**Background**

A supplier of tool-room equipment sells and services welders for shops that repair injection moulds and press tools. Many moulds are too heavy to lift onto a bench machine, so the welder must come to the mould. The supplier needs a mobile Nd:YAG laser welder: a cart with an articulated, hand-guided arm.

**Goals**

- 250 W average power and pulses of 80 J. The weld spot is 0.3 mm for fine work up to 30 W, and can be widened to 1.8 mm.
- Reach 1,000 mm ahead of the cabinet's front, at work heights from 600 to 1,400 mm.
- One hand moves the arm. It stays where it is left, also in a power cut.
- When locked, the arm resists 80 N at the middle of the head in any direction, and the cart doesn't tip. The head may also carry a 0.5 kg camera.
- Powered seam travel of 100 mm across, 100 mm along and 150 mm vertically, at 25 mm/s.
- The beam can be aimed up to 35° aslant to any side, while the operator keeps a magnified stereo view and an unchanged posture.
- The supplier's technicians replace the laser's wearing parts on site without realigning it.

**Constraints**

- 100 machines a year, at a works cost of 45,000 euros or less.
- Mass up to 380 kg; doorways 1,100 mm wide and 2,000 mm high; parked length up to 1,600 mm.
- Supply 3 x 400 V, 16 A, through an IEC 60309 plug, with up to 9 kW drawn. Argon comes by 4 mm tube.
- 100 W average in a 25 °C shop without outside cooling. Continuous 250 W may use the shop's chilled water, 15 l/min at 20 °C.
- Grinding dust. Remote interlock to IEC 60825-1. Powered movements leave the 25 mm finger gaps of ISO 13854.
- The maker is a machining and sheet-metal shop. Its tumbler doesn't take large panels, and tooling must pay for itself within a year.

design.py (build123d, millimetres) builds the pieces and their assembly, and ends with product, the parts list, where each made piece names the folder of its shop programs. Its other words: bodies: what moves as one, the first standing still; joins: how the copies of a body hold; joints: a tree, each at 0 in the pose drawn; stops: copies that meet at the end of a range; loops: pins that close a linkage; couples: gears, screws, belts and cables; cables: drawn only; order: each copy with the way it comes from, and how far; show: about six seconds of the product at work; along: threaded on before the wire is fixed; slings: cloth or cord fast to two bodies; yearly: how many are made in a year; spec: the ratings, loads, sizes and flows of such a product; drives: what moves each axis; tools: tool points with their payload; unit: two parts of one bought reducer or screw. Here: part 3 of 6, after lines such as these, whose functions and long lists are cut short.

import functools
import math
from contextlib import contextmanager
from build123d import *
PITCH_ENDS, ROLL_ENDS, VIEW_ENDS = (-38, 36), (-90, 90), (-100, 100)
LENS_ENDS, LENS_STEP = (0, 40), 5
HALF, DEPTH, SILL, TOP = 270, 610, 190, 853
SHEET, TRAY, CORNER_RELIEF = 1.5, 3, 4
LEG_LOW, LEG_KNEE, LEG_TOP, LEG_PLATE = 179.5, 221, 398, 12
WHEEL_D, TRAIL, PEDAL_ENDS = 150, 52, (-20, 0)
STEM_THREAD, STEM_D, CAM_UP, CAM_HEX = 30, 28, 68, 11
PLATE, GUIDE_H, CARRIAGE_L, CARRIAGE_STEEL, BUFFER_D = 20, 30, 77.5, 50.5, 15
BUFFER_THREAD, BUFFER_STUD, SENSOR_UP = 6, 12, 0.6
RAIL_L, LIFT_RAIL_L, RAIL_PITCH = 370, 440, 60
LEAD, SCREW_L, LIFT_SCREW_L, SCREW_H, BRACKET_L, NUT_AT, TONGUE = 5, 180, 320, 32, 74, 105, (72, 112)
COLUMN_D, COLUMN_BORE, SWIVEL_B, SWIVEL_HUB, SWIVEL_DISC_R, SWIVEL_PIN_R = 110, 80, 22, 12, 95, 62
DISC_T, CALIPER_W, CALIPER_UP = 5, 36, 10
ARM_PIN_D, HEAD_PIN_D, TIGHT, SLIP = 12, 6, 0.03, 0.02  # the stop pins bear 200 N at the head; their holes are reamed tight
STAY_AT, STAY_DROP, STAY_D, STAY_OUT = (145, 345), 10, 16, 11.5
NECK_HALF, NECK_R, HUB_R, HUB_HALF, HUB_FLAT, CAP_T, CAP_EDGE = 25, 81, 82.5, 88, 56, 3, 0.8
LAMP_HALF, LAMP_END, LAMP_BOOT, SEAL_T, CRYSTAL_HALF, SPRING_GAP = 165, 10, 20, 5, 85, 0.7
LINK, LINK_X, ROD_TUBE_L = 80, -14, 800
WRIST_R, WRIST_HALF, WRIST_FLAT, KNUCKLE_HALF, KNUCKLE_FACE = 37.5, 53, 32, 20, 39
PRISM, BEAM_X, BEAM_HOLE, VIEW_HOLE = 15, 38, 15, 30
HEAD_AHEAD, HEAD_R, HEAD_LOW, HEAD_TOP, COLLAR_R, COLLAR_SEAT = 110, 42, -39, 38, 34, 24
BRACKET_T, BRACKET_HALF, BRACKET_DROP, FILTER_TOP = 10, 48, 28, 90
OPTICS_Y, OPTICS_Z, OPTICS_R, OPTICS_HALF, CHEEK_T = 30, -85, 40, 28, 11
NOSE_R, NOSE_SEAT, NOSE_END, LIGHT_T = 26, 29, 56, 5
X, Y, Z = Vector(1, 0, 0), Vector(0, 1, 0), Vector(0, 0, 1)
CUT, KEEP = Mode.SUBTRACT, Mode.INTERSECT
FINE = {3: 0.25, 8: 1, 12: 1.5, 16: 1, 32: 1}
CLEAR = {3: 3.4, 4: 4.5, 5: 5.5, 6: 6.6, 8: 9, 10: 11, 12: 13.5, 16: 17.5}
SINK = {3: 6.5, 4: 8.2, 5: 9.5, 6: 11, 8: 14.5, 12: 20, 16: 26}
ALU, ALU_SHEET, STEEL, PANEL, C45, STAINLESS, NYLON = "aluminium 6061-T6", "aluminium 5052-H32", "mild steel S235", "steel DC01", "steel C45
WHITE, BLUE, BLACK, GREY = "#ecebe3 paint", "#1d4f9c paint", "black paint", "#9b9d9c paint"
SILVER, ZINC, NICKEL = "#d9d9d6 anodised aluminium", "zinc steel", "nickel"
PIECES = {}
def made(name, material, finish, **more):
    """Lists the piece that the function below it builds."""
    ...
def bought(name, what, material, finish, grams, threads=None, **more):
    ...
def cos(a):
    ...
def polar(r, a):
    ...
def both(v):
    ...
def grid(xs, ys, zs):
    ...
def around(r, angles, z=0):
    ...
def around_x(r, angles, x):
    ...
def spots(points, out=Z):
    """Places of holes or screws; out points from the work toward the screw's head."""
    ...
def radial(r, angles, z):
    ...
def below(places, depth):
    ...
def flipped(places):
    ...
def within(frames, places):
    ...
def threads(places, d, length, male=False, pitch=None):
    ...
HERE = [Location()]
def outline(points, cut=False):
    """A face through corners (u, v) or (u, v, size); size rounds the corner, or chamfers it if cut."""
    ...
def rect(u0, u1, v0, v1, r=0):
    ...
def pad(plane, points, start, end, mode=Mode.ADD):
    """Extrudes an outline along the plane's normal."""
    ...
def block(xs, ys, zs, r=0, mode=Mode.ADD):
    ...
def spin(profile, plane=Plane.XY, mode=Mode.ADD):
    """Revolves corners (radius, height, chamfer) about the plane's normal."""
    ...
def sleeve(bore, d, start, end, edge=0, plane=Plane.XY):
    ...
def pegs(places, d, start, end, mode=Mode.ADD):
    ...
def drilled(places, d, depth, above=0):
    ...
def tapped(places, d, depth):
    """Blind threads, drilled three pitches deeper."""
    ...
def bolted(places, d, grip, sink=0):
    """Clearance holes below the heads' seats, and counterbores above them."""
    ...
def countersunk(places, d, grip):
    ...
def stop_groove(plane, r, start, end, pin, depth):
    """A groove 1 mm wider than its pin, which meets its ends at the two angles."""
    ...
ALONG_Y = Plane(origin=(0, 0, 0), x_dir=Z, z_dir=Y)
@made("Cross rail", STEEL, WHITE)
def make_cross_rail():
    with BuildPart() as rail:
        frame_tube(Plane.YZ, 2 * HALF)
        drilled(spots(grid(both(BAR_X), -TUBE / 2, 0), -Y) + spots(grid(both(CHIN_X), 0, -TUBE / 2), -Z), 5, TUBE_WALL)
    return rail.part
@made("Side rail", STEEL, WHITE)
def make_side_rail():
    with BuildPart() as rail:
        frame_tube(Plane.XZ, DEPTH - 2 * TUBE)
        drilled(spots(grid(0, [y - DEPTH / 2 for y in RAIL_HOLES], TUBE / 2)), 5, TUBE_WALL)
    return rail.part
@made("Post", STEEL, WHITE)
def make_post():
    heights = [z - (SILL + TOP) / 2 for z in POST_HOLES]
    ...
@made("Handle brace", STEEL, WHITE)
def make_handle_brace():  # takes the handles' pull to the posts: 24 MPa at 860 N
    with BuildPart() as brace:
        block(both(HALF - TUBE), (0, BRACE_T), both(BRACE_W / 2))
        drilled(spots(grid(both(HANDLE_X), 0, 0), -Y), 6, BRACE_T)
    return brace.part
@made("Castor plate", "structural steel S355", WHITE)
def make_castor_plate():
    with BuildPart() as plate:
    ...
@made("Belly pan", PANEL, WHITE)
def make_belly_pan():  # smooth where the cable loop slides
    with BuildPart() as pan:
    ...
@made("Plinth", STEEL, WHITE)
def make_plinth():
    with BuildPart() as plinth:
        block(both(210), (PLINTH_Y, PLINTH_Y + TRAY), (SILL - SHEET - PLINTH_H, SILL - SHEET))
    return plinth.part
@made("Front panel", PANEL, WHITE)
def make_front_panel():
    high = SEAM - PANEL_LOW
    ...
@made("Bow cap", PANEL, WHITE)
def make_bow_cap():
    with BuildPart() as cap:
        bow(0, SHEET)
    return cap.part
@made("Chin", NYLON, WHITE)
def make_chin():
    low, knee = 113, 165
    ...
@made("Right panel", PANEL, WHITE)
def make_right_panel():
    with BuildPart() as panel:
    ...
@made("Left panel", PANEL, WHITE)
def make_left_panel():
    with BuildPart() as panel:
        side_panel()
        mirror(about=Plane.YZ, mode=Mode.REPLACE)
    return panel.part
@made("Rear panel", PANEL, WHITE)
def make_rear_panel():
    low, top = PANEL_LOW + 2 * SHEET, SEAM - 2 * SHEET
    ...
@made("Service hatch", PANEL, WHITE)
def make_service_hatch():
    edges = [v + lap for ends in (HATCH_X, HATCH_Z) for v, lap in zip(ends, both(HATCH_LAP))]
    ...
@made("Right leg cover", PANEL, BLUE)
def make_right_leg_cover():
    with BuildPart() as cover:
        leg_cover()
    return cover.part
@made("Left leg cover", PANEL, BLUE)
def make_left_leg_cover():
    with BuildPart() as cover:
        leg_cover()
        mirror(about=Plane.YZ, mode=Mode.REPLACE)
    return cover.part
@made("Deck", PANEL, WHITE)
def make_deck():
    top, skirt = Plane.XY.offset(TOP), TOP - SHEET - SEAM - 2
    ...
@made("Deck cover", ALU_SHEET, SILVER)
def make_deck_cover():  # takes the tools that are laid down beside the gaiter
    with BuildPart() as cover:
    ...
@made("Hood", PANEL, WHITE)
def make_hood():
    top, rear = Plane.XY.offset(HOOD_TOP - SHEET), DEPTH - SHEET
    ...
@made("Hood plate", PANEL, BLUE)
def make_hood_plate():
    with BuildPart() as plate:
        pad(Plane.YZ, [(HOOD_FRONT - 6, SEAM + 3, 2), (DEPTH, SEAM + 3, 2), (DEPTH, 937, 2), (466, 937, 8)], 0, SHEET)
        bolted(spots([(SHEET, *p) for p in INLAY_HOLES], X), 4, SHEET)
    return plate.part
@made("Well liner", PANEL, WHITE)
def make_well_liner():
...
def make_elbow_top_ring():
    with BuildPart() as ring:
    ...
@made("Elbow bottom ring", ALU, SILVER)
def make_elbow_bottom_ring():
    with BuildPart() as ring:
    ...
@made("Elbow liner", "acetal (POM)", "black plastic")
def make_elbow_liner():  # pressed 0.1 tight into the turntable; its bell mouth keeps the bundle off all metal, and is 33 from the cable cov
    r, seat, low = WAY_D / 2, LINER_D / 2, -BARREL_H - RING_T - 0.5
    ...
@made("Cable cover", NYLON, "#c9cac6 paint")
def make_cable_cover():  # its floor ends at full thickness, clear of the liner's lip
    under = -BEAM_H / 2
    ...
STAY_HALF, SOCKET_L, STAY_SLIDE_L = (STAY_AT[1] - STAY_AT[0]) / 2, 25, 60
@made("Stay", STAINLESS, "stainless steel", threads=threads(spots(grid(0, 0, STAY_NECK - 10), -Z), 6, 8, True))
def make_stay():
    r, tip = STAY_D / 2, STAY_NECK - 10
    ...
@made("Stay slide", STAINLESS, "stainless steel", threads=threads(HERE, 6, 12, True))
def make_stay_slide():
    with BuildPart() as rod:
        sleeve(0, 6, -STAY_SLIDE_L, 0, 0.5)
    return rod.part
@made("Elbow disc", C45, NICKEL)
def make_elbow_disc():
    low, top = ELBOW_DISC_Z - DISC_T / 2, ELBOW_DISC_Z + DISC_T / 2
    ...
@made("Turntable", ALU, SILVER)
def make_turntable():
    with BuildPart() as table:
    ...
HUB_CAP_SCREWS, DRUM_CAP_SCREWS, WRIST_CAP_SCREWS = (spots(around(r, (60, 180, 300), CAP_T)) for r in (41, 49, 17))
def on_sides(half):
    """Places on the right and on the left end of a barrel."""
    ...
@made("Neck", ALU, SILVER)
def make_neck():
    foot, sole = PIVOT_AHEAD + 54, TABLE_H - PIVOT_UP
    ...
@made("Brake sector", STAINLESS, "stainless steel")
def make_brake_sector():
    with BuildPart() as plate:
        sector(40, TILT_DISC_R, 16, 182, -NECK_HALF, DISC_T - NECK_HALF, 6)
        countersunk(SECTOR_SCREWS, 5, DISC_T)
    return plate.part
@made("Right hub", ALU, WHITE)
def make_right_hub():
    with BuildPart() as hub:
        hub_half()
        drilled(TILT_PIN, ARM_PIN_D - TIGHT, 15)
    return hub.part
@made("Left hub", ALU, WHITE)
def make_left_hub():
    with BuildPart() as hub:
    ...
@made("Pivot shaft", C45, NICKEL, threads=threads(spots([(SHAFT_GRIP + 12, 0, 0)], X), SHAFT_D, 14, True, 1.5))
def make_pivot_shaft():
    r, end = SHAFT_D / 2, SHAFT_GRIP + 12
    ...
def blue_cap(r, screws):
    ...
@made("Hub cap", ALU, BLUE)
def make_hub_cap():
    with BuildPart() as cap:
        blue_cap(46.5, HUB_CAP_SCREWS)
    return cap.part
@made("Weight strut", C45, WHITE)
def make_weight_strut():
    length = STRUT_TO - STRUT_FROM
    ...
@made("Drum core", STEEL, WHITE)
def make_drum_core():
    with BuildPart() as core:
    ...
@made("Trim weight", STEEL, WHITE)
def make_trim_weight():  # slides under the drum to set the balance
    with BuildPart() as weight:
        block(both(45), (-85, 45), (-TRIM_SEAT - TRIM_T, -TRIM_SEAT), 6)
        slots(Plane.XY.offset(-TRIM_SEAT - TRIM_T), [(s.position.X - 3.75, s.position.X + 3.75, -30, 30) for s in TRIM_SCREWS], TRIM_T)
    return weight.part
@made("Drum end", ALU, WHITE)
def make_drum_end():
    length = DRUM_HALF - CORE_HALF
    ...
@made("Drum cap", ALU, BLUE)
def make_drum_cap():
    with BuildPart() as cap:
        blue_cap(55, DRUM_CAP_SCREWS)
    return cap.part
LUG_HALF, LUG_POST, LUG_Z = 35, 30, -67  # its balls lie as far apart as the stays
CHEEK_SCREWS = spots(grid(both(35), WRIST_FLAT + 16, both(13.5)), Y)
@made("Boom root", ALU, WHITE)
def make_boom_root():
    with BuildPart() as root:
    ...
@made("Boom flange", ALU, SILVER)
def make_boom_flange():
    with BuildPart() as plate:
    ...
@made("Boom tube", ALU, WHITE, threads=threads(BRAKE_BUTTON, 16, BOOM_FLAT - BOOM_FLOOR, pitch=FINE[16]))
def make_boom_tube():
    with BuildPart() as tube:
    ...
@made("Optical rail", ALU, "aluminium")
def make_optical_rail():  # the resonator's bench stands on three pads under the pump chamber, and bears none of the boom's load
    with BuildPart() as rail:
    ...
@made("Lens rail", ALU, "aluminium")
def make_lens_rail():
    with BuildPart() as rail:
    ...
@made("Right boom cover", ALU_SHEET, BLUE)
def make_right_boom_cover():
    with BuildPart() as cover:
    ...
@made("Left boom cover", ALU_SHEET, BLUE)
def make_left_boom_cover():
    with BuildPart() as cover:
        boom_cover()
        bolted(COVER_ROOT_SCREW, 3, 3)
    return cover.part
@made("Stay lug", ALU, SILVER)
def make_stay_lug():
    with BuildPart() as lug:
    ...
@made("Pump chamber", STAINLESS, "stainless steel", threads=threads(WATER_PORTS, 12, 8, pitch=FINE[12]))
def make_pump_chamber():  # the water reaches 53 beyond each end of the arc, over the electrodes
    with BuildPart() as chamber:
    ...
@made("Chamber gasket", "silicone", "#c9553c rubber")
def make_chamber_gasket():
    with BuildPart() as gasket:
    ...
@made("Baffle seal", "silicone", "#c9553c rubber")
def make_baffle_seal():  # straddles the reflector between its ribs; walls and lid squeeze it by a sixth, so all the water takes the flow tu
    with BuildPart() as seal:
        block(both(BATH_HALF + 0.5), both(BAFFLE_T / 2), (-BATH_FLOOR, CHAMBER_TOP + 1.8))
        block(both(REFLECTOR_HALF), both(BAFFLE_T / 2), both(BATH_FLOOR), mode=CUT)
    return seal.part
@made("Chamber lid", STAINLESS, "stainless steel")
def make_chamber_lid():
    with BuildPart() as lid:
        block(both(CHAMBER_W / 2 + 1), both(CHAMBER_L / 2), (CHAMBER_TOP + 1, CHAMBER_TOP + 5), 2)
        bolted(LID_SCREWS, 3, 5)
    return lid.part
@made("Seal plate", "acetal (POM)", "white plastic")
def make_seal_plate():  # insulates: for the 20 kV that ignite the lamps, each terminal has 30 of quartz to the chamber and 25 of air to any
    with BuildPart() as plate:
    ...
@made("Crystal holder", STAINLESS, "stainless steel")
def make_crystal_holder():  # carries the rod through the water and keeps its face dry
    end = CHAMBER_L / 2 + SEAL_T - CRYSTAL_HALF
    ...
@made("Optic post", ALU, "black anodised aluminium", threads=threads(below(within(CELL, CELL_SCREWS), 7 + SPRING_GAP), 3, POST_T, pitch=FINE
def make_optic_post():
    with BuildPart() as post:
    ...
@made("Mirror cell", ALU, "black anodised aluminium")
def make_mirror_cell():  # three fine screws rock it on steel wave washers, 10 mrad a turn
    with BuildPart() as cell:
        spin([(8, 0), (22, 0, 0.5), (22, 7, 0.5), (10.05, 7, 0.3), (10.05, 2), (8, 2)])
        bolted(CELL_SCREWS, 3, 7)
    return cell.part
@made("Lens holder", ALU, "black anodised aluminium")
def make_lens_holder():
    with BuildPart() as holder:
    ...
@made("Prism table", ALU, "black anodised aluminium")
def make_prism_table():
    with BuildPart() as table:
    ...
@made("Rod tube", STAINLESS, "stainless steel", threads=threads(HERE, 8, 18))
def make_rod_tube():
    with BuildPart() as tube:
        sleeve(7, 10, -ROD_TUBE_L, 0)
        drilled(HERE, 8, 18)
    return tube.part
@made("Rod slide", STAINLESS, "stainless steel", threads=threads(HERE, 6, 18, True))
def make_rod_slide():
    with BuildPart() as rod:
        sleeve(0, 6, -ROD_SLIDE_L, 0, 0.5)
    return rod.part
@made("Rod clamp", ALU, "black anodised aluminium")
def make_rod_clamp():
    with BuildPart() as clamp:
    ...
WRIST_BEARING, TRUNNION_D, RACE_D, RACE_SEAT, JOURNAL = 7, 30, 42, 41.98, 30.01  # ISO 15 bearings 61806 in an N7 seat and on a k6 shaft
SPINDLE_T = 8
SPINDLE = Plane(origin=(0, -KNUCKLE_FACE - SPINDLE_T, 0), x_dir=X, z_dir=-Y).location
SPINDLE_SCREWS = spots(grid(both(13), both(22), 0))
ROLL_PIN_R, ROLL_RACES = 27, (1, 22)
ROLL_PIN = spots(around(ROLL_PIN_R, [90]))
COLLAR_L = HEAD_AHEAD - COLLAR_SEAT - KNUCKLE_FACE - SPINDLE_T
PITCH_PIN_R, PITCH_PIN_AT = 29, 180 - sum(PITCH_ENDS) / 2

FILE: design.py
PITCH_PIN = spots(around_x(PITCH_PIN_R, [PITCH_PIN_AT], KNUCKLE_HALF), X)
LEVER_PIN = spots([(LINK_X + 4.5, 0, -LINK)], -X)
CHEEK_BORE, TRUNNION_BORE, PLUG_FLAT = 26, 22, 7
PLUG_PLAY = 0.08  # of which pressing the trunnion in takes up to 0.03
CONE_SCREWS = spots(around_x(31, (60, 180, 300), 45), X)
MIRROR_SCREWS = spots(grid(-10.5, both(5.5), PLUG_FLAT + 16))


@made("Wrist cheek", ALU, SILVER)
def make_wrist_cheek():
    inner = KNUCKLE_HALF + 1
    with BuildPart() as cheek:
        hollow = [(CHEEK_BORE / 2, WRIST_HALF, 0.3), (CHEEK_BORE / 2, inner + 8), (19, inner + 8), (19, inner + WRIST_BEARING), (RACE_SEAT / 2, inner + WRIST_BEARING)]
        spin([(RACE_SEAT / 2, inner, 0.5), (WRIST_R, inner, 0.5), (WRIST_R, 45), (24, WRIST_HALF), *hollow], Plane.YZ)
        block((0, 60), (WRIST_FLAT, 50), both(40), mode=CUT)
        drilled(spots([(BEAM_X, WRIST_FLAT, 0)], Y), BEAM_HOLE, WRIST_FLAT)
        stop_groove(Plane.YZ.offset(inner + 4), PITCH_PIN_R, *(PITCH_PIN_AT + a for a in PITCH_ENDS), HEAD_PIN_D, 4)
        tapped(below(CHEEK_SCREWS, 16), 5, 11)
        tapped(within(on_sides(WRIST_HALF), below(WRIST_CAP_SCREWS, CAP_T)), 3, 8)
        tapped(CONE_SCREWS, 3, 7)
        drilled(CONE_SCREWS, SINK[3], 0, 8)
    return cheek.part


def prism_slot(floor, side):
    """A slot 1 deep that clocks a prism."""
    block(both(PRISM / 2 + 0.02), both(20), sorted((floor, floor + side)), mode=CUT)


@made("Wrist cap", ALU, BLUE)
def make_wrist_cap():  # the right one carries a mirror, and rocks on wave washers to put the beam on the pitch axis
    floor, r = BEAM_X + PRISM / 2 - WRIST_HALF - SPRING_GAP, CHEEK_BORE / 2 - 0.15
    with BuildPart() as cap:
        blue_cap(22, WRIST_CAP_SCREWS)
        spin([(0, 0), (r, 0), (r, floor - 1, 0.4), (0, floor - 1)])
        prism_slot(floor, -1)
    return cap.part


@made("Mirror plug", ALU, "black anodised aluminium")
def make_mirror_plug():  # comes out through the left trunnion; two screws on its flat turn it to put the beam on the roll axis
    r, end = (TRUNNION_BORE - PLUG_PLAY) / 2, KNUCKLE_HALF + 1 + WRIST_BEARING
    with BuildPart() as plug:
        spin([(0, PRISM / 2 - 1), (r, PRISM / 2 - 1, 0.4), (r, end), (12.5, end), (12.5, end + 3, 0.4), (7, end + 3), (7, end + 14, 0.5), (0, end + 14)])
        prism_slot(PRISM / 2, -1)
        block(both(r), (-r, -PLUG_FLAT), (0, 13.5), mode=CUT)
    return plug.part


@made("Knuckle", ALU, SILVER, threads=threads(MIRROR_SCREWS, 3, 9, pitch=FINE[3]))
def make_knuckle():
    with BuildPart() as knuckle:
        sleeve(0, 2 * WRIST_R, *both(KNUCKLE_HALF), plane=Plane.YZ)
        pad(Plane.YZ, [polar(WRIST_R, 107), (-KNUCKLE_FACE, 27), (-KNUCKLE_FACE, -27), polar(WRIST_R, 253)], *both(KNUCKLE_HALF))
        pad(Plane.YZ, [polar(WRIST_R, -47), (9, -45, 12), (7, -LINK - 7, 6), (-7, -LINK - 7, 6), (-9, -39, 12), (-KNUCKLE_FACE, -27)], LINK_X + 4.5, 4)
        seat = [(TRUNNION_D / 2, KNUCKLE_HALF - 0.5), (TRUNNION_D / 2 + 0.5, KNUCKLE_HALF), (0, KNUCKLE_HALF)]
        spin(seat + [(r, -x) for r, x in seat[::-1]], Plane.YZ, CUT)
        drilled([SPINDLE], BEAM_HOLE, KNUCKLE_FACE)
        tapped(below(within(SPINDLE, SPINDLE_SCREWS), SPINDLE_T), 4, 10)
        drilled(LEVER_PIN, 6, 20)
        drilled(PITCH_PIN, HEAD_PIN_D - TIGHT, 9)
        drilled(MIRROR_SCREWS, 3, 12)
        drilled(MIRROR_SCREWS, CLEAR[4], 0, 20)
    return knuckle.part


@made("Trunnion", STAINLESS, "stainless steel")
def make_trunnion():  # pressed in 0.06 tight, with its collar between knuckle and bearing
    r, end = TRUNNION_D / 2, KNUCKLE_HALF + 1 + WRIST_BEARING
    with BuildPart() as trunnion:
        spin([(TRUNNION_BORE / 2, PRISM / 2), (r + 0.03, PRISM / 2, 0.6), (r + 0.03, KNUCKLE_HALF), (r + 1.8, KNUCKLE_HALF), (r + 1.8, KNUCKLE_HALF + 1),
              (JOURNAL / 2, KNUCKLE_HALF + 1), (JOURNAL / 2, end, 0.5), (TRUNNION_BORE / 2, end, 0.4)])
        block(both(20), (-20, -PLUG_FLAT), (0, 13), mode=CUT)  # passes the mirror's screws
    return trunnion.part


@made("Roll spindle", ALU, SILVER)
def make_roll_spindle():
    r, clip = JOURNAL / 2, ROLL_RACES[1] + WRIST_BEARING
    with BuildPart() as spindle:
        groove = [(r, clip), (14.3, clip), (14.3, clip + 1.6), (r, clip + 1.6)]  # DIN 471, 30 x 1.5
        spin([(BEAM_HOLE / 2, -SPINDLE_T), (COLLAR_R, -SPINDLE_T, 1), (COLLAR_R, 0, 0.4), (r + 1.8, 0), (r + 1.8, 1), (r, 1), *groove, (r, clip + 5, 0.6), (BEAM_HOLE / 2, clip + 5)])
        countersunk(SPINDLE_SCREWS, 4, SPINDLE_T)
        drilled(ROLL_PIN, HEAD_PIN_D - TIGHT, SPINDLE_T)
    return spindle.part


# ==== Head: its origin is where the beam meets the microscope's axis ====
COLLAR = Pos(0, HEAD_AHEAD, 0) * SPINDLE
COLLAR_SCREWS = spots(grid(both(25.5), COLLAR_SEAT - 42, both(11)), -Y)
GAS_PORTS = [Plane(origin=(side * (COLLAR_R - 1), 48, 0), x_dir=-Z, z_dir=X * side).location for side in (1, -1)]
# A lever squeezes a slit bronze ring on the spindle, for 12 N m; disc springs opposite keep 2.7 N m of drag, against the head's 2.3
ROLL_CLAMP_AT, ROLL_LEVER_TURN, ROLL_SEAT, ROLL_STACK_H = 132, 200, 17.5, 3.15
ROLL_CLAMP = radial(ROLL_SEAT, (0, 180), 0)
CLAMP_RING = COLLAR * Pos(0, 0, (sum(ROLL_RACES) + WRIST_BEARING) / 2) * Rot(0, 0, 90 - ROLL_CLAMP_AT)
GRUB_ANGLES, GRUB_Z = (15, 165, 270), 29
SPIGOT_R, GROOVE_R, GROOVE_HALF, BUSH_R, BUSH_HALF = 20, 18, 1.75, 21.5, 9
VIEW_PIN_R, VIEW_PIN_AT = 34, 290
VIEW_PIN = spots(around(VIEW_PIN_R, [VIEW_PIN_AT], HEAD_TOP))
BRACKET_FIXINGS = spots(around(26.5, (45, 135, 270), HEAD_TOP), -Z)
DISPLAY = Pos(0, -56, HEAD_TOP + BRACKET_T) * Rot(BRACKET_DROP, 0, 0)
SCOPE_CLAMP = spots([(0, BRACKET_HALF, FILTER_TOP - 6)], Y)
PLATE_SCREWS = spots(grid(both(38), -45, HEAD_TOP + BRACKET_T - 3))
CUBE, SEAT_R, SEAT_LEDGE, AIM_Z = 20, 17, 12.5, -16.5
FILTER_Z = 68
AIM_SCREWS = radial(SEAT_R + 16, GRUB_ANGLES[:2], AIM_Z) + radial(SEAT_R + 15, GRUB_ANGLES[2:], AIM_Z)
FACE_SCREWS = spots(grid(0, 4 - HEAD_R, (-4, 9)), -Y)
EDGE_SCREW = spots([(-BRACKET_HALF, -24, HEAD_TOP + BRACKET_T / 2)], -X)
SLIP_R, SLIP_T = 32, 1.8  # the ring light's slip ring
SLIP_LEAD = radial(HEAD_R, [140], HEAD_LOW + 2.5)


@made("Head collar", ALU, SILVER)
def make_head_collar():
    first, second = ROLL_RACES[0] + WRIST_BEARING, ROLL_RACES[1]
    with BuildPart() as collar:
        bore = [(RACE_SEAT / 2, COLLAR_L, 0.5), (RACE_SEAT / 2, second), (19, second), (19, first), (RACE_SEAT / 2, first), (RACE_SEAT / 2, 0.5, 0.5)]
        spin([(COLLAR_R, 0.5, 0.4), (COLLAR_R, COLLAR_L, 0.4), *bore], Plane(COLLAR))
        stop_groove(Plane(COLLAR * Pos(0, 0, 0.5) * Rot(0, 180, 0)), ROLL_PIN_R, *(90 + a for a in ROLL_ENDS), HEAD_PIN_D, 4)
        tapped(below(COLLAR_SCREWS, 42), 4, 10)
        drilled(GAS_PORTS, 15, 0, 2)
        tapped(GAS_PORTS, 6, 7.5)
        for seat, d in zip(within(CLAMP_RING, ROLL_CLAMP), (6, 10)):
            drilled([seat], d, 0, 20)
    return collar.part


@made("Clamp ring", "phosphor bronze", "bronze")
def make_clamp_ring():
    with BuildPart() as ring:
        sleeve(JOURNAL + 0.03, 37.9, *both(6.5), 0.3)
        block(both(2), (0, 20), both(7), mode=CUT)
        for seat, d in zip(ROLL_CLAMP, (6.1, 8.2)):
            drilled([seat], d, 0, 5)
    return ring.part


@made("Head body", ALU, SILVER, threads=threads(radial(27, GRUB_ANGLES, AIM_Z), 3, 9, pitch=FINE[3]))
def make_head_body():
    with BuildPart() as body:
        seat, recess = GRUB_Z - BUSH_HALF, HEAD_LOW - 0.1 + 2 * SLIP_T
        bore = [(BUSH_R, HEAD_TOP, 0.6), (BUSH_R, seat), (SPIGOT_R, seat), (SPIGOT_R, SEAT_LEDGE), (SEAT_R + 1, SEAT_LEDGE), (SEAT_R + 1, 0.5 - seat),
                (SPIGOT_R, 0.5 - seat), (SPIGOT_R, -seat), (BUSH_R, -seat), (BUSH_R, recess, 0.6), (SLIP_R, recess)]
        spin([(SLIP_R, HEAD_LOW, 0.3), (HEAD_R, HEAD_LOW, 0.5), (HEAD_R, HEAD_TOP, 0.5), *bore])
        drilled(spots([(0, COLLAR_SEAT, 0)], Y), 2 * COLLAR_R + 0.1, 0, 20)
        drilled(spots([(0, COLLAR_SEAT, 0)], Y), BEAM_HOLE, COLLAR_SEAT)
        bolted(COLLAR_SCREWS, 4, 42, 25)
        drilled(radial(HEAD_R, GRUB_ANGLES, GRUB_Z) + radial(HEAD_R, GRUB_ANGLES, -GRUB_Z), 5, 25)
        drilled(VIEW_PIN, HEAD_PIN_D - TIGHT, 8)
        drilled(radial(HEAD_R, GRUB_ANGLES, AIM_Z), 3, 26)
        drilled(radial(HEAD_R, GRUB_ANGLES, AIM_Z), CLEAR[3], 15)
        drilled(SLIP_LEAD, 1.8, 11)
        tapped(FACE_SCREWS, 4, 9)
        drilled(FACE_SCREWS, SINK[4], 0, 5)
    return body.part


@made("Swivel bush", "acetal (POM)", "white plastic")
def make_swivel_bush():  # pressed in, and pinned by the three screws that pass through it
    with BuildPart() as bush:
        sleeve(2 * SPIGOT_R + 0.06, 2 * BUSH_R + 0.06, *both(BUSH_HALF), 0.3)
        drilled(radial(BUSH_R + 1, GRUB_ANGLES, 0), 5.1, 5)
    return bush.part


@made("Splitter seat", ALU, "black anodised aluminium")
def make_splitter_seat():  # hangs by its rim; three screws swing its foot to bring the spot onto the crosshair, and a flat under one clocks it
    rim, end = SPIGOT_R - 0.03, GRUB_Z - BUSH_HALF - 0.5
    with BuildPart() as seat:
        spin([(9.5, -end), (SEAT_R, -end, 0.5), (SEAT_R, SEAT_LEDGE), (rim, SEAT_LEDGE, 0.4), (rim, SEAT_LEDGE + 2, 0.4), (SEAT_R, SEAT_LEDGE + 2), (SEAT_R, end, 0.5), (9.5, end)])
        block((-CUBE / 2, SPIGOT_R), both(SPIGOT_R), (-CUBE / 2, CUBE / 2 + 0.5), mode=CUT)
        block(both(SPIGOT_R), (-SPIGOT_R, 1 - SEAT_R), (-end, -CUBE / 2), mode=CUT)
    return seat.part


def swivel_spigot(face, side):
    """Corners of a spigot with a groove for three nylon-tipped screws, from its tip back to the face."""
    r = SPIGOT_R - 0.04
    near, far = (side * (GRUB_Z + z) for z in both(GROOVE_HALF))
    return [(r, side * (GRUB_Z - BUSH_HALF), 0.8), (r, near), (GROOVE_R, near), (GROOVE_R, far), (r, far), (r, face)]


@made("Filter housing", ALU, "black anodised aluminium")
def make_filter_housing():
    low, r = HEAD_TOP + BRACKET_T, BRACKET_HALF
    ribs = [p for z in (low + 13, low + 20) for p in ((r, z), (r - 3, z), (r - 3, z + 3), (r, z + 3))]
    with BuildPart() as housing:
        bore = [(25, FILTER_TOP, 0.5), (25, FILTER_TOP - 11), (20.1, FILTER_TOP - 11), (20.1, FILTER_Z), (14, FILTER_Z), (14, GRUB_Z - 9)]
        spin([*swivel_spigot(low, 1), (r - 7, low), (r - 7, low + 8), (r, low + 8, 1), *ribs, (r, FILTER_TOP, 1), *bore])
        tapped(below(BRACKET_FIXINGS, BRACKET_T), 3, 7)
        drilled(SCOPE_CLAMP, 5, 26)
        drilled(spots([(0, -r, FILTER_Z + 7)], -Y), 4.5, 30)  # the viewing shutter's lead
    return housing.part


DISPLAY_L, SCREEN_AT = 118, -42


@made("Display bracket", NYLON, WHITE)
def make_display_bracket():
    half = BRACKET_HALF
    with BuildPart() as bracket:
        pad(Plane.XY, [(-half, -56), (half, -56), (half, half - 4, half - 1), (-half, half - 4, half - 1)], HEAD_TOP, HEAD_TOP + BRACKET_T)
        pad(Plane(DISPLAY), [(half, 0), (-half, 0), (-half, -DISPLAY_L, half - 1), (half, -DISPLAY_L, half - 1)], -14, 0)
        pad(Plane(DISPLAY), rect(-40.2, 40.2, SCREEN_AT - 27.2, SCREEN_AT + 27.2, 3), -8, 0, CUT)
        drilled([DISPLAY * Pos(-20, -26, 0), DISPLAY * Pos(0, -8, 0)], 6, 15)
        pegs(HERE, 2 * SPIGOT_R + 0.6, HEAD_TOP, HEAD_TOP + BRACKET_T, CUT)
        stop_groove(Plane(origin=(0, 0, HEAD_TOP), x_dir=X, z_dir=-Z), VIEW_PIN_R, *(a - VIEW_PIN_AT for a in VIEW_ENDS), HEAD_PIN_D, 5.5)
        countersunk(BRACKET_FIXINGS, 3, BRACKET_T)
        bolted(PLATE_SCREWS, 3, BRACKET_T, 4)
        drilled(EDGE_SCREW, 3.2, 9.5)
    return bracket.part


# Turning and tilting optics
OPTICS = Pos(0, OPTICS_Y, OPTICS_Z)
FORK = OPTICS_HALF + 0.3
FORK_TOP, CHEEK_EDGE = HEAD_LOW - 5.5, 4
FORK_SCREWS = [s for side in (1, -1) for s in spots([(side * (FORK + CHEEK_T), y, z) for y, z in ((-14, -57), (-16, -76))], X * side)]
OPTICS_CAP_SCREWS = spots(around(6, (45, 225), CAP_T))
INDEX_R, INDEX_AT, LENS_PIN_R, LENS_PIN_AT = 25, 110, 24, 290
PLUNGER, LENS_PIN = (spots(around_x(r, [a], -FORK), X) for r, a in ((INDEX_R, INDEX_AT), (LENS_PIN_R, LENS_PIN_AT)))
NOSE_SCREWS, NOSE_LEAD = (spots(around(21.5, angles, -NOSE_END - 1.5), -Z) for angles in ((0, 120, 240), (330,)))
# Beam and view fold twice in one plane, as in a periscope, so the image stays upright at every tilt. The second mirror's pivot and the drum's pin that
# drives it lie on one circle about the tilt axis, and so it turns by just half the tilt
FIXED_MIRROR = Plane(origin=(0, -OPTICS_Y, 0), x_dir=X, z_dir=Y + Z).location
FIXED_D, FIXED_T, TONGUE_T, RELIEF = 25, 3, 3.5, 9
CRANK_R, CRANK_AT, TILTING_HALF, TILTING_T, TILTING_ENDS = 14, 215, 15, 4, (-18, 24)
CARRIER, MIRROR_AT = Pos(0, *polar(CRANK_R, 270 - CRANK_AT)) * Rot(135, 0, 0), polar(CRANK_R, 315 - CRANK_AT)
DRUM_FLOOR, DRUM_RIM, DRUM_SILL, RIM_GAP, LIP_AT = -22, 2.5, -21.5, (92, 184), 226
CRANK_PIN, SHOULDER_L = spots(around_x(CRANK_R, [CRANK_AT], DRUM_FLOOR), X), 40
CARRIER_PIVOT = within(CARRIER, spots([(FORK, 0, 0)], -X))
BODY_LEAD = Pos(24.5, 1, HEAD_LOW - 0.1)
# A disc spring draws the drum against a thrust washer with 120 N: it neither floats nor rocks, and keeps 1 N m of friction
THRUST_R, THRUST_T, SPRING_SEAT = 31, 1, 1


BODY_LOW = OPTICS_Z - 31


def turned_optics_body():
    top = HEAD_LOW - 0.1
    with BuildPart() as blank:
        spin([*swivel_spigot(top, -1), (HEAD_R, top, 0.5), (HEAD_R, BODY_LOW), (0, BODY_LOW), (0, BUSH_HALF - GRUB_Z)])
    return blank.part


@made("Optics body", ALU, SILVER)
def make_optics_body():
    room = OPTICS_R + 0.5
    seat, lip = Plane(OPTICS * FIXED_MIRROR), Plane(OPTICS * Rot(LIP_AT, 0, 0) * Plane.YZ.location)
    with BuildPart() as body:
        add(turned_optics_body())
        pad(lip, [(room + 1.5, -80), (room + 1.5, 0), (0, 0), (0, 80), (90, 80), (90, -80)], -50, 50, CUT)
        pegs([lip.location], 2 * room, -50, 50, CUT)
        pad(seat, rect(*both(FIXED_D / 2 + 0.5), -16, 16), -FIXED_T - TONGUE_T, -FIXED_T)  # a tongue reaches into the drum with the first mirror
        for start, floor in ((-17.5, -FIXED_T), (-9, -FIXED_T - TONGUE_T - RELIEF)):  # room for the cutter above and below it
            pad(Plane(seat.location * Plane.YZ.location), rect(start, 20, floor, floor + RELIEF, RELIEF / 2), -50, 50, CUT)
        drilled([Pos(0, 0, OPTICS_Z + 5)], VIEW_HOLE, 0, -OPTICS_Z)
        for side in (1, -1):
            block(sorted((side * FORK, side * 50)), both(50), (BODY_LOW, FORK_TOP), mode=CUT)
        tapped(below(FORK_SCREWS, CHEEK_T), 4, 10.5)
        drilled([BODY_LEAD], 4.5, 25)
    return body.part


def optics_cheek():
    top = FORK_TOP - 0.5
    corners = [(-27, top, 6), (-27, -88, 14), (OPTICS_Y - 16, OPTICS_Z - OPTICS_R, OPTICS_R - 2), (OPTICS_Y + OPTICS_R, OPTICS_Z - OPTICS_R, OPTICS_R), (OPTICS_Y + OPTICS_R, top, OPTICS_R)]
    with BuildPart() as cheek:
        pad(Plane.YZ, corners, FORK, FORK + CHEEK_T)
        chamfer(cheek.faces().sort_by(Axis.X)[-1].edges(), CHEEK_EDGE)
        countersunk(FORK_SCREWS, 4, CHEEK_T)
    return cheek.part


@made("Prism cheek", ALU, SILVER)
def make_prism_cheek():
    with BuildPart() as cheek:
        add(optics_cheek())
        tapped(within(OPTICS * on_sides(FORK + CHEEK_T)[0], below(OPTICS_CAP_SCREWS, CAP_T)), 3, 6)
        drilled(within(OPTICS, CARRIER_PIVOT), 5, CHEEK_T)
    return cheek.part


@made("Index cheek", ALU, SILVER)
def make_index_cheek():
    with BuildPart() as cheek:
        add(optics_cheek())
        mirror(about=Plane.YZ, mode=Mode.REPLACE)
        drilled(within(OPTICS, on_sides(FORK + CHEEK_T)), 24, CHEEK_T)
        drilled(within(OPTICS, on_sides(FORK + CHEEK_T)), 37, SPRING_SEAT)
        drilled(within(OPTICS, PLUNGER), 4, CHEEK_T)
        drilled(within(OPTICS, LENS_PIN), 4 - TIGHT, CHEEK_T)
    return cheek.part


@made("Optics cap", ALU, BLUE)
def make_optics_cap():
    with BuildPart() as cap:
        blue_cap(31, OPTICS_CAP_SCREWS)
    return cap.part


DRUM_END = FORK + CHEEK_T + 0.2


def drum_room():
    """The drum's hollow; its rim is open only where the optics body covers it at every tilt."""
    with BuildSketch(Plane.YZ.offset(DRUM_FLOOR)) as room:
        Circle(OPTICS_R - DRUM_RIM)
        add(outline(rect(*both(OPTICS_R), DRUM_SILL, OPTICS_R)), mode=KEEP)
        fillet(room.vertices().group_by(Axis.Y)[0], 7)
        add(outline([(0, 0), *(polar(2 * OPTICS_R, a) for a in RIM_GAP)]))
    return room.sketch


@made("Mirror carrier", ALU, "black anodised aluminium")
def make_mirror_carrier():  # its origin is the pivot; its fork takes the drum's pin
    back, cheek, (start, end) = MIRROR_AT[1] - TILTING_T, -TILTING_HALF - 0.5, (MIRROR_AT[0] + v for v in TILTING_ENDS)
    prong = [(12, back - 2), (12, back), (5, back, 6.5), (5, 2 * CRANK_R + 3, 1), (2 + SLIP / 2, 2 * CRANK_R + 3, 0.5), (2 + SLIP / 2, 2 * CRANK_R - 4, 2)]
    with BuildPart() as carrier:
        pad(Plane.YZ, [(start, back), (start, back - 4, 2), (0, -10, 7), (end, back - 4, 2), (end, back)], DRUM_FLOOR + 0.5, FORK - SPRING_GAP)
        pad(Plane.YZ, prong + [(-p[0], *p[1:]) for p in prong[::-1]], DRUM_FLOOR + 0.5, cheek)
        head = spots([(FORK - SHOULDER_L, 0, 0)], -X)
        drilled(head, 6 + SLIP / 2, SHOULDER_L)
        drilled(head, 10.5, 0, 20)
    return carrier.part

@made("Tilt drum", ALU, SILVER)
def make_tilt_drum():
    left, step = Plane(origin=(-OPTICS_HALF, 0, 0), x_dir=Y, z_dir=-X), THRUST_T - FORK
    with BuildPart() as drum:
        spin([(0, -DRUM_END), (9.97, -DRUM_END, 0.5), (9.97, -OPTICS_HALF), (THRUST_R - 0.1, -OPTICS_HALF), (THRUST_R - 0.1, step), (OPTICS_R, step, 0.5),
              (OPTICS_R, OPTICS_HALF, 0.5), (0, OPTICS_HALF)], Plane.YZ)
        extrude(drum_room(), amount=2 * OPTICS_HALF, dir=X, mode=CUT)
        block(both(FIXED_D / 2), (-OPTICS_R, 9), (0, OPTICS_R), FIXED_D / 2, CUT)  # the view's way at full tilt
        drilled(CRANK_PIN, 4 - TIGHT, OPTICS_HALF + DRUM_FLOOR)
        drilled(NOSE_LEAD, 3.6, NOSE_END - 3)
        stop_groove(left, LENS_PIN_R, *(a - LENS_PIN_AT for a in LENS_ENDS), 4, 4)
        drilled(spots(around_x(INDEX_R, range(INDEX_AT - LENS_ENDS[1], INDEX_AT + 1, LENS_STEP), -OPTICS_HALF), -X), 1.6, 2)
        drilled(spots([(0, 0, -NOSE_SEAT)], -Z), 2 * NOSE_R + 0.1, 0, 15)
        drilled(spots([(0, 0, -NOSE_SEAT)], -Z), VIEW_HOLE, NOSE_SEAT + DRUM_SILL)
        tapped(within(on_sides(DRUM_END)[1], below(OPTICS_CAP_SCREWS, CAP_T)), 3, 6)
        drilled(below(NOSE_SCREWS, NOSE_END + 1.5 - NOSE_SEAT), 3, NOSE_SEAT + DRUM_SILL)
    return drum.part


LENS_D, LENS_T, WINDOW_D, WINDOW_T, CUSHION = 35, 5, 28, 2, 1.2  # an O-ring, squeezed 20 %, presses each glass on its seat
LENS_Z, WINDOW_Z, RING_THREAD, RING_OUT = -NOSE_SEAT - CUSHION - LENS_T, 7.3 - NOSE_END, 32, 8


@made("Lens nose", ALU, SILVER, threads=threads(spots([(0, 0, -NOSE_END)], -Z), RING_THREAD, 8, pitch=FINE[RING_THREAD]))
def make_lens_nose(bore=RING_THREAD):  # the lens goes in from above, and stays when the window is changed
    roof, core = WINDOW_Z + WINDOW_T + CUSHION, RING_THREAD / 2 - 0.5
    with BuildPart() as nose:
        groove = [(NOSE_R, 8 - NOSE_END), (NOSE_R - 1, 8 - NOSE_END), (NOSE_R - 1, 6 - NOSE_END), (NOSE_R, 6 - NOSE_END)]
        hollow = [(core, -NOSE_END), (core, roof), (WINDOW_D / 2 - 1, roof), (VIEW_HOLE / 2 + 1, LENS_Z), (LENS_D / 2 + 0.05, LENS_Z), (LENS_D / 2 + 0.05, -NOSE_SEAT, 0.3)]
        spin([(NOSE_R, -NOSE_SEAT, 0.5), *groove, (NOSE_R, -NOSE_END, 0.5), *hollow])
        drilled(spots([(0, 0, -NOSE_END)], -Z), bore, 8)
        bolted(NOSE_SCREWS, 3, 30)
        drilled(NOSE_LEAD, CLEAR[3], 30)
    return nose.part


@made("Lens ring", ALU, SILVER, threads=threads([Pos(0, 0, 7 - NOSE_END)], RING_THREAD, 5, True, FINE[RING_THREAD]))
def make_lens_ring():  # unscrews by hand, with the spatter window lying in it
    r, top, low = RING_THREAD / 2, 10 - NOSE_END, -NOSE_END - RING_OUT
    with BuildPart() as ring:
        thread = [(r - 0.8, -NOSE_END), (r - 0.8, 2 - NOSE_END), (r, 2 - NOSE_END), (r, 7 - NOSE_END, 0.6), (r - 0.8, 7 - NOSE_END), (r - 0.8, top)]
        spin([(WINDOW_D / 2 - 1, low, 0.5), (17, low, 0.5), (17, -NOSE_END), *thread, (WINDOW_D / 2 + 0.05, top), (WINDOW_D / 2 + 0.05, WINDOW_Z), (WINDOW_D / 2 - 1, WINDOW_Z)])
    return ring.part


# ==== Standard parts ====
SCREW_KINDS = {"Cap screw": "ISO4762", "Button screw": "ISO7380", "Flat screw": "ISO10642"}
CAP_HEADS = {3: (5.5, 2.5), 4: (7, 3), 5: (8.5, 4), 6: (10, 5), 8: (13, 6), 12: (18, 10), 16: (24, 14)}
BUTTON_HEADS = {3: (5.7, 2), 4: (7.6, 2.5), 5: (9.5, 3), 6: (10.5, 4), 8: (14, 5)}
PIECES |= {name: {"bought": what} for name, what in {
    "Nut M5": "ISO4032 M5", "Lock nut M6": "ISO4035 M6",
    "Clinch nut M4": "CLINCH M4", "Clinch nut M5": "CLINCH M5", "Clinch stud": "STUD M5x12",
    "Stud": "ROD M16x50", "Washer M4": "ISO7089 M4", "Washer M5": "ISO7089 M5", "Washer M6": "ISO7089 M6",
    "Pin 12x24": "ISO2338 12x24", "Pin 12x16": "ISO2338 12x16", "Pin 6x24": "ISO2338 6x24", "Pin 6x12": "ISO2338 6x12", "Pin 5x12": "ISO2338 5x12", "Pin 4x12": "ISO2338 4x12",
    "Lamp seal": "ORING 8x1.5", "Crystal seal": "ORING 8x1.5", "Lens cushion": "ORING 32x1.5", "Window cushion": "ORING 25x1.5",
    "Cell spring": "DIN137 M3", "Carrier spring": "DIN137 M6", "Drag screw": "ISO4026 M10x12", "Nut M3": "ISO4032 M3"}.items()}


def hexagon(across, start, end, mode=Mode.ADD, plane=Plane.XY):
    pad(plane, [polar(across / 2 / cos(30), a) for a in range(0, 360, 60)], start, end, mode)


def make_screw(kind, d, length):
    head, key = (CAP_HEADS if kind == "Cap screw" else BUTTON_HEADS)[d]
    shape = {"Cap screw": [(d / 2, 0), (head / 2, 0), (head / 2, d, 0.08 * d), (0, d)],
             "Button screw": [(d / 2, 0), (head / 2, 0), (head / 2, 0.08 * d), (0.45 * head, 0.22 * d), (0.22 * head, 0.55 * d), (0, 0.55 * d)],
             "Flat screw": [(d / 2, -0.62 * d), (1.12 * d, 0), (0, 0)]}[kind]
    with BuildPart() as screw:
        spin([(0, -length), (d / 2, -length, 0.12 * d), *shape])
        hexagon(key, shape[-1][1] - 0.4 * d, shape[-1][1], CUT)
    return screw.part


def make_nut(d, across, high):
    with BuildPart() as nut:
        hexagon(across, 0, high)
        drilled(HERE, d, 0, high)
    return nut.part


def make_round(profile):
    with BuildPart() as part:
        spin(profile)
    return part.part


def make_ring(bore, d, start, end, edge=0):
    with BuildPart() as part:
        sleeve(bore, d, start, end, edge)
    return part.part


def make_o_ring(bore, cord):
    with BuildPart() as ring:
        Torus((bore + cord) / 2, cord / 2)
    return ring.part


def make_clinch_nut(d, shank, body, high):
    return make_round([(d / 2, -0.9), (shank / 2, -0.9), (shank / 2, 0), (body / 2, 0), (body / 2, high), (d / 2, high)])


def bearing(name, what, grams, inner_threads=None):
    bought(f"{name} outer ring", what, "bearing steel", "ground steel", grams[0])
    bought(f"{name} inner ring", what, "bearing steel", "ground steel", grams[1], inner_threads)


def make_race(d, pitch, width, holes=(), hole=0, sink=0):
    r = pitch / 2 + math.copysign(0.15 * width, d - pitch)
    track = [(r, 0.6 * width), (pitch / 2 + math.copysign(0.02, d - pitch), 0.6 * width), (pitch / 2 + 0.1 * width + math.copysign(0.02, d - pitch), width / 2)]
    with BuildPart() as race:
        spin([(d / 2, 0, 0.5), (d / 2, width, 0.5), (r, width), *track, *[(p, width - z) for p, z in track[1::-1]], (r, 0)])
        if holes:
            drilled(holes, hole, 2 * width, width)
        if sink:
            drilled(holes, SINK[5], 0, sink)
    return race.part


bearing("Swivel bearing", "preloaded bolted crossed roller bearing 80 x 165 x 22, static 50.9 kN", (1479, 1121), threads(below(SWIVEL_INNER, 14), 5, SWIVEL_B))
bearing("Elbow bearing", "preloaded bolted crossed roller bearing 55 x 120 x 15, both rings drilled through, static 29.5 kN", (631, 365))
bearing("Pivot bearing", "tapered roller bearing 40 x 68 x 19, set in pairs", (110, 165))
bearing("Wrist bearing", "sealed thin ball bearing 30 x 42 x 7", (14, 12))
bought("Elbow seal", "shaft seal 75 x 90 x 8", "rubber NBR", "black rubber", 25)
bought("Pivot nut", "shaft lock nut KM8, M40 x 1.5, with locking insert", "steel", "blackened steel", 85, threads(flipped(HERE), 40, 9, pitch=1.5))
bought("Circlip", "shaft circlip DIN 471 30 x 1.5", "spring steel", "blackened steel", 3, flexible=True)
bought("Tilt bush", "sintered bronze bush 20 x 24 x 10", "sintered bronze", "bronze", 10)
bought("Spacer", "spacer sleeve 6.4 x 10 x 7", "steel", ZINC, 2.5)
bought("Nylon tip screw", "set screw with nylon tip and locking patch M5 x 20", "steel", "blackened steel", 2, threads(HERE, 5, 18, True))
bought("Adjusting screw", "fine adjusting screw M3 x 0.25, 16 long, socket head, with locking patch", "stainless steel", "stainless steel", 1.3, threads(HERE, 3, 16, True, FINE[3]))
bought("Aiming screw", "fine set screw M3 x 0.25, 16 long, with locking patch", "stainless steel", "stainless steel", 0.8, threads(HERE, 3, 16, True, FINE[3]))
bought("Drag bush", "polyurethane bush 5.7 x 10 x 10, 90 Shore A", "TPU", "black rubber", 0.6)
bought("Clamp shoe", "brass thrust pad 8 x 3", "brass", "brass", 1.3)
bought("Rod spring", "six disc springs 8 x 3.2 x 0.5 in series, free 4.2, 360 N at 3.3", "spring steel", "blackened steel", 1)
bought("Roll spring", "six disc springs 8 x 3.2 x 0.5 in three pairs, free 3.6, 710 N at 3.15", "spring steel", "blackened steel", 1)
bought("Drum spring", "bearing disc spring 36.6 x 24.4 x 0.5, free 1.6, 120 N at 1.2", "spring steel", "blackened steel", 2, flexible=True)
bought("Thrust washer", "acetal thrust washer 62 x 78 x 1", "acetal (POM)", "white plastic", 2.5)
bought("Long thumb screw", "knurled thumb screw M5 x 30", "steel", "blackened steel", 21, threads(HERE, 5, 30, True))
bought("Ball stud", "ball stud DIN 71803, ball 10, M6", "steel", "stainless steel", 9, threads(HERE, 6, 10, True))


def make_nylon_tip_screw():
    with BuildPart() as screw:
        spin([(0, -20), (1.7, -20), (1.7, -18), (2.5, -18, 0.4), (2.5, 0, 0.4), (0, 0)])
        hexagon(2.5, -3, 0, CUT)
    return screw.part


def make_set_screw(d, length):
    with BuildPart() as screw:
        sleeve(0, d, -length, 0, 0.15 * d)
        hexagon(d / 2, -0.5 * d, 0, CUT)
    return screw.part


def make_drum_spring():
    return make_round([(18.3, -0.2), (18.3, 0.3), (12.2, 1.2), (12.2, 0.7)])


@bought("Lug post", "hexagon spacer M6 x 30, 13 across, male and female", "stainless steel", "stainless steel", 33, threads(HERE, 6, 12, True) + threads([Pos(0, 0, LUG_POST)], 6, 12))
def make_lug_post():
    with BuildPart() as post:
        hexagon(13, 0, LUG_POST)
        pegs(HERE, 6, -12, 0)
        drilled([Pos(0, 0, LUG_POST)], 6, 12)
    return post.part


def make_thumb_screw(length):
    return make_round([(0, -length), (2.5, -length, 0.5), (2.5, 0), (10, 0, 0.5), (10, 7, 0.5), (0, 7)])


def make_ball_stud():
    with BuildPart() as stud:
        spin([(0, -10), (3, -10, 0.6), (3, 8), (0, 8)])
        hexagon(10, 0, 3)
        with Locations((0, 0, STAY_OUT)):
            Sphere(5)
    return stud.part


@bought("Ball socket", "ball socket DIN 71805, ball 10, M6, with snap ring", "steel", ZINC, 17, threads(spots([(0, SOCKET_L, 0)], Y), 6, 11.5))
def make_ball_socket():
    with BuildPart() as socket:
        sleeve(0, 15, -4, 7.5, 2)
        sleeve(0, 10, 0, SOCKET_L, plane=ALONG_Y)
        drilled(HERE, 10.04, 6)
        Sphere(5.02, mode=CUT)
        drilled(spots([(0, SOCKET_L, 0)], Y), 6, 12)
    return socket.part


def make_circlip():
    with BuildPart() as clip:
        sleeve(28.6, 35, 0, 1.5)
        block((0, 20), both(2), (0, 1.5), mode=CUT)
    return clip.part


bought("Clamp lever", "ratchet lever 45 with stud M5 x 10", "zinc", BLACK, 30, threads(HERE, 5, 10, True))
bought("Roll lever", "ratchet lever 45 with stud M6 x 20", "zinc", BLACK, 34, threads(HERE, 6, 20, True))


def make_clamp_lever(d, length):
    with BuildPart() as lever:
        spin([(0, -length), (d / 2, -length, 0.5), (d / 2, 0), (5, 0), (5, 4), (7, 4), (6.5, 22, 1), (0, 22)])
        pad(Plane.XZ, [(3, 10), (45, 24, 2), (45, 30, 2), (3, 20)], -4, 4)
    return lever.part


@bought("Standoff", "hexagon standoff M3 x 8, male and female", "brass", "brass", 2, threads(HERE, 3, TRAY, True) + threads([Pos(0, 0, BOARD_UP)], 3, 6))
def make_standoff():
    with BuildPart() as post:
        hexagon(5.5, 0, BOARD_UP)
        pegs(HERE, 3, -TRAY, 0)
        drilled([Pos(0, 0, BOARD_UP)], 3, 6)
    return post.part


bought("Rod end", "slim rod end with inner thread M6, ball bore 6", "steel", ZINC, 20, threads(spots([(0, 30, 0)], Y), 6, 12))
bought("Rod end ball", PIECES["Rod end"]["bought"], "bearing steel", "chrome", 5)
bought("Rear rod end", "male rod end M8, right-hand, bore 8", "steel", ZINC, 28, threads(spots([(0, 42, 0)], Y), 8, 25, True))
bought("Rear rod end ball", PIECES["Rear rod end"]["bought"], "bearing steel", "chrome", 10)


def make_rod_end(head, width, ball, shank, length, thread=0):
    with BuildPart() as end:
        sleeve(0, head, *both(width / 2), 0.8)
        sleeve(0, shank if not thread else width - 0.5, 0, length, plane=ALONG_Y)
        if thread:
            sleeve(0, shank, 11, length, 1, ALONG_Y)
            drilled(spots([(0, length, 0)], Y), thread, 13)
        Sphere(ball / 2 + 0.02, mode=CUT)
    return end.part


def make_rod_end_ball(ball, width, bore):
    with BuildPart() as part:
        Sphere(ball / 2)
        block(both(ball), both(ball), both(width / 2), mode=KEEP)
        drilled(HERE, bore + 0.02, width, width)
    return part.part


# ==== Bought units of the stage and the brakes ====
RAIL_WORDS = "profile rail and carriage 20, standard, {} long, 17.8 kN"
SCREW_WORDS = "ball screw and nut 16 x 5, thread {} long, 13.5 kN"
for kind, rail_length, screw_length in (("Stage", RAIL_L, SCREW_L), ("Lift", LIFT_RAIL_L, LIFT_SCREW_L)):
    bought(f"{kind} rail", RAIL_WORDS.format(rail_length), "bearing steel", "ground steel", round(2.21 * rail_length))
    bought(f"{kind} carriage", RAIL_WORDS.format(rail_length), "bearing steel", "ground steel", 300, threads(CARRIAGE_HOLES, 5, 6))
    bought(f"{kind} ball screw", SCREW_WORDS.format(screw_length), "bearing steel", "bright steel", round(45 + 1.45 * screw_length), threads([Pos(0, 0, -22)], 12, 14, True, 1))
    bought(f"{kind} ball nut", SCREW_WORDS.format(screw_length), "bearing steel", "grey steel", 220)
bought("Stage motor", "NEMA stepper motor 23, 56 x 56, D shaft 8, 1.2 N m, 2.8 A", "laminated steel", BLACK, 690)
bought("Stage motor shaft", PIECES["Stage motor"]["bought"], "stainless steel 303", "ground steel", 10)
bought("Lift motor", "NEMA stepper motor 23, 56 x 76, D shaft 8, 1.9 N m, 4.2 A, with spring brake 24 V 2 N m", "laminated steel", BLACK, 1450)
bought("Lift motor shaft", PIECES["Lift motor"]["bought"], "stainless steel 303", "ground steel", 10)
bought("Bearing nut", "precision lock nut M12 x 1", "steel", "blackened steel", 12, threads(HERE, 12, 8, pitch=1))


def rail_section(gap):
    side = [(10 + gap, 0), (10 + gap, 6), (7.3 + gap, 8.5), (7.3 + gap, 11), (10 + gap, 13.5), (10 + gap, 17.5 + gap)]
    return side + [(-u, v) for u, v in side[::-1]]


def make_rail(length):
    with BuildPart() as rail:
        pad(Plane.YZ, rail_section(0), *both(length / 2))
        drilled(rail_screws(length), 6, 9)
        drilled(rail_screws(length), 9.5, 0, 9)
    return rail.part


@functools.cache
def make_carriage():
    with BuildPart() as carriage:
        block(both(CARRIAGE_STEEL / 2), both(22), (4.6, GUIDE_H))
        block(both(CARRIAGE_L / 2), both(21.5), (4.6, GUIDE_H - 1))
        pad(Plane.YZ, rail_section(0.03), -40, 40, CUT)
        drilled(CARRIAGE_HOLES, 5, 6)
    return carriage.part


def make_ball_screw(length):
    return make_round([(0, -51), (5, -51, 0.5), (5, -36), (6, -36), (6, 0), (8, 0), (8, length, 0.8), (0, length)])


@functools.cache
def make_ball_nut():
    with BuildPart() as nut:
        spin([(8.2, -40), (14, -40, 0.8), (14, 0), (24, 0), (24, 10), (8.2, 10)])
        block(both(24), both(20), (-40, 10), mode=KEEP)
        bolted(NUT_SCREWS, 5, 10)
    return nut.part


@bought("Motor bracket", "ball screw support with paired angular bearings 12 mm and NEMA 23 flange", "steel", "blackened steel", 750, threads(below(MOTOR_SCREWS, 5), 4, 10))
def make_motor_bracket():
    with BuildPart() as bracket:
        block(both(30), (-SCREW_H, 30), (-BRACKET_L, 0))
        block(both(30), (10 - SCREW_H, 30), (10 - BRACKET_L, -22), mode=CUT)
        drilled(HERE, 12.04, 22)
        pegs(HERE, 38.2, -BRACKET_L, 10 - BRACKET_L, CUT)
        drilled(below(MOTOR_SCREWS, 5), 4, 10)
        bolted(BRACKET_SCREWS, 5, 10)
    return bracket.part


def make_motor(length):
    with BuildPart() as motor:
        block(both(28.2), both(28.2), (-BRACKET_L - length, -BRACKET_L), 4)
        pegs(MOTOR_SCREWS, 14, 0, length, CUT)
        pegs(HERE, 38.1, -BRACKET_L, 1.6 - BRACKET_L)
        drilled(MOTOR_SCREWS, 5.1, 5)
        spin([(0, -BRACKET_L - 20.05), (7.05, -BRACKET_L - 20.05), (7.05, -BRACKET_L - 9.95), (4.03, -BRACKET_L - 9.95), (4.03, 2 - BRACKET_L), (0, 2 - BRACKET_L)], mode=CUT)
    return motor.part


@functools.cache
def make_motor_shaft():
    with BuildPart() as shaft:
        spin([(0, -BRACKET_L - 20), (7, -BRACKET_L - 20), (7, -BRACKET_L - 10), (4, -BRACKET_L - 10), (4, 21 - BRACKET_L, 0.4), (0, 21 - BRACKET_L)])
        block((3.5, 5), both(4), (6 - BRACKET_L, 0), mode=CUT)
    return shaft.part


@bought("Coupling", "clamp coupling 25 x 26, bores 8 with flat and 10, 5 N m", "aluminium", "aluminium", 30)
def make_coupling():
    with BuildPart() as coupling:
        spin([(4, -64), (12.5, -64, 0.5), (12.5, -55), (11, -55), (11, -47), (12.5, -47), (12.5, -38, 0.5), (5, -38), (5, -52), (4, -52)])
        block((3.5, 5), both(3), (-64, -54))
    return coupling.part


@bought("Buffer", "buffer pin 15 x 15 for side loads, steel foot and core 11 in a polyurethane sleeve, hexagon socket, stud M6 x 12", "steel and polyurethane", "black rubber", 16,
        threads(HERE, BUFFER_THREAD, BUFFER_STUD, True))
def make_buffer():
    r = BUFFER_THREAD / 2
    with BuildPart() as buffer:
        spin([(0, -BUFFER_STUD), (r, -BUFFER_STUD, 0.6), (r, 0), (BUFFER_D / 2, 0), (BUFFER_D / 2, 15, 1), (0, 15)])
        hexagon(5, 11, 15, CUT)
    return buffer.part


for sensor, contact in (("Limit sensor", "break"), ("Park sensor", "make")):
    bought(sensor, f"flush inductive sensor M8 x 1, 23 long, 24 V, NPN {contact} contact, range 2 mm", "stainless steel", "stainless steel", 10, threads([Pos(0, 0, 3)], 8, 23, True, FINE[8]))
bought("Sensor nut", "thin lock nut M8 x 1", "brass", NICKEL, 2, threads(flipped(HERE), 8, 2.5, pitch=FINE[8]))
bought("Shim", "laminated shim 5.5 x 20 x 2, peeled in steps of 0.05", "stainless steel", "stainless steel", 2)
bought("Forming screw", "self-tapping button head screw 4 x 8 for plastics", "stainless steel", "stainless steel", 1, threads(HERE, 4, 8, True, -1.8))
bought("Column wiper", "felt ring 110 x 120 x 4", "felt", "grey felt", 2)


def make_limit_sensor():
    return make_ring(0, 8, -PLATE, 3, 0.5)


CALIPER_WORDS = "disc brake caliper, closed by springs, opened by 160 bar, holds 3.5 kN"


@bought("Caliper", CALIPER_WORDS, "aluminium", "aluminium", 230)
def make_caliper():
    with BuildPart() as caliper:
        pad(Plane.XY, [(-12, -28), (26, -28, 12), (26, 28, 12), (-12, 28)], *both(CALIPER_W / 2))
        block((-12, 1.5), both(28), both(DISC_T / 2 + 1.5), mode=CUT)
        for side in (1, -1):  # the pads
            block((-12, -1), both(14), sorted((side * DISC_T / 2, side * 5)))
        bolted(CALIPER_SCREWS, 6, CALIPER_W)
        bolted(CALIPER_TOP_SCREWS, 5, 20, 20)
        nipple = Plane(origin=(14, 16, -10), x_dir=Z, z_dir=(*polar(1, 60), 0)).offset(12)  # bleeds it
        hexagon(8, -1, 3, plane=nipple)
        sleeve(0, 5, 2, 8, 1, nipple)
    return caliper.part


# ==== Bought units of the cart ====
CASTOR_WORDS, CASTOR_H = "twin-wheel castor 150, 150 kg, central lock: a cam with detents in its 28 stem works the brake of wheels and swivel", SILL - LEG_PLATE
AXLE = Pos(0, TRAIL, WHEEL_D / 2 - CASTOR_H)


CAM = Plane.YZ.shift_origin((0, 0, CAM_UP))
bought("Stem nut", "shaft lock nut KM6, M30 x 1.5, with locking insert", "steel", ZINC, 43, threads(flipped(HERE), STEM_THREAD, 7, pitch=1.5))

def cam_shape(half, gap=0, swing=0, mode=Mode.ADD):
    """The lock cam and its stop lug, or their room in the stem."""
    pegs([CAM.location], 17 + 2 * gap, -half, half, mode)
    pad(CAM, [(0, 0), *(polar(12 if swing else 11, a) for a in (70 + swing, 90 + swing / 2, 110))], -2 - gap, 2 + gap, mode)
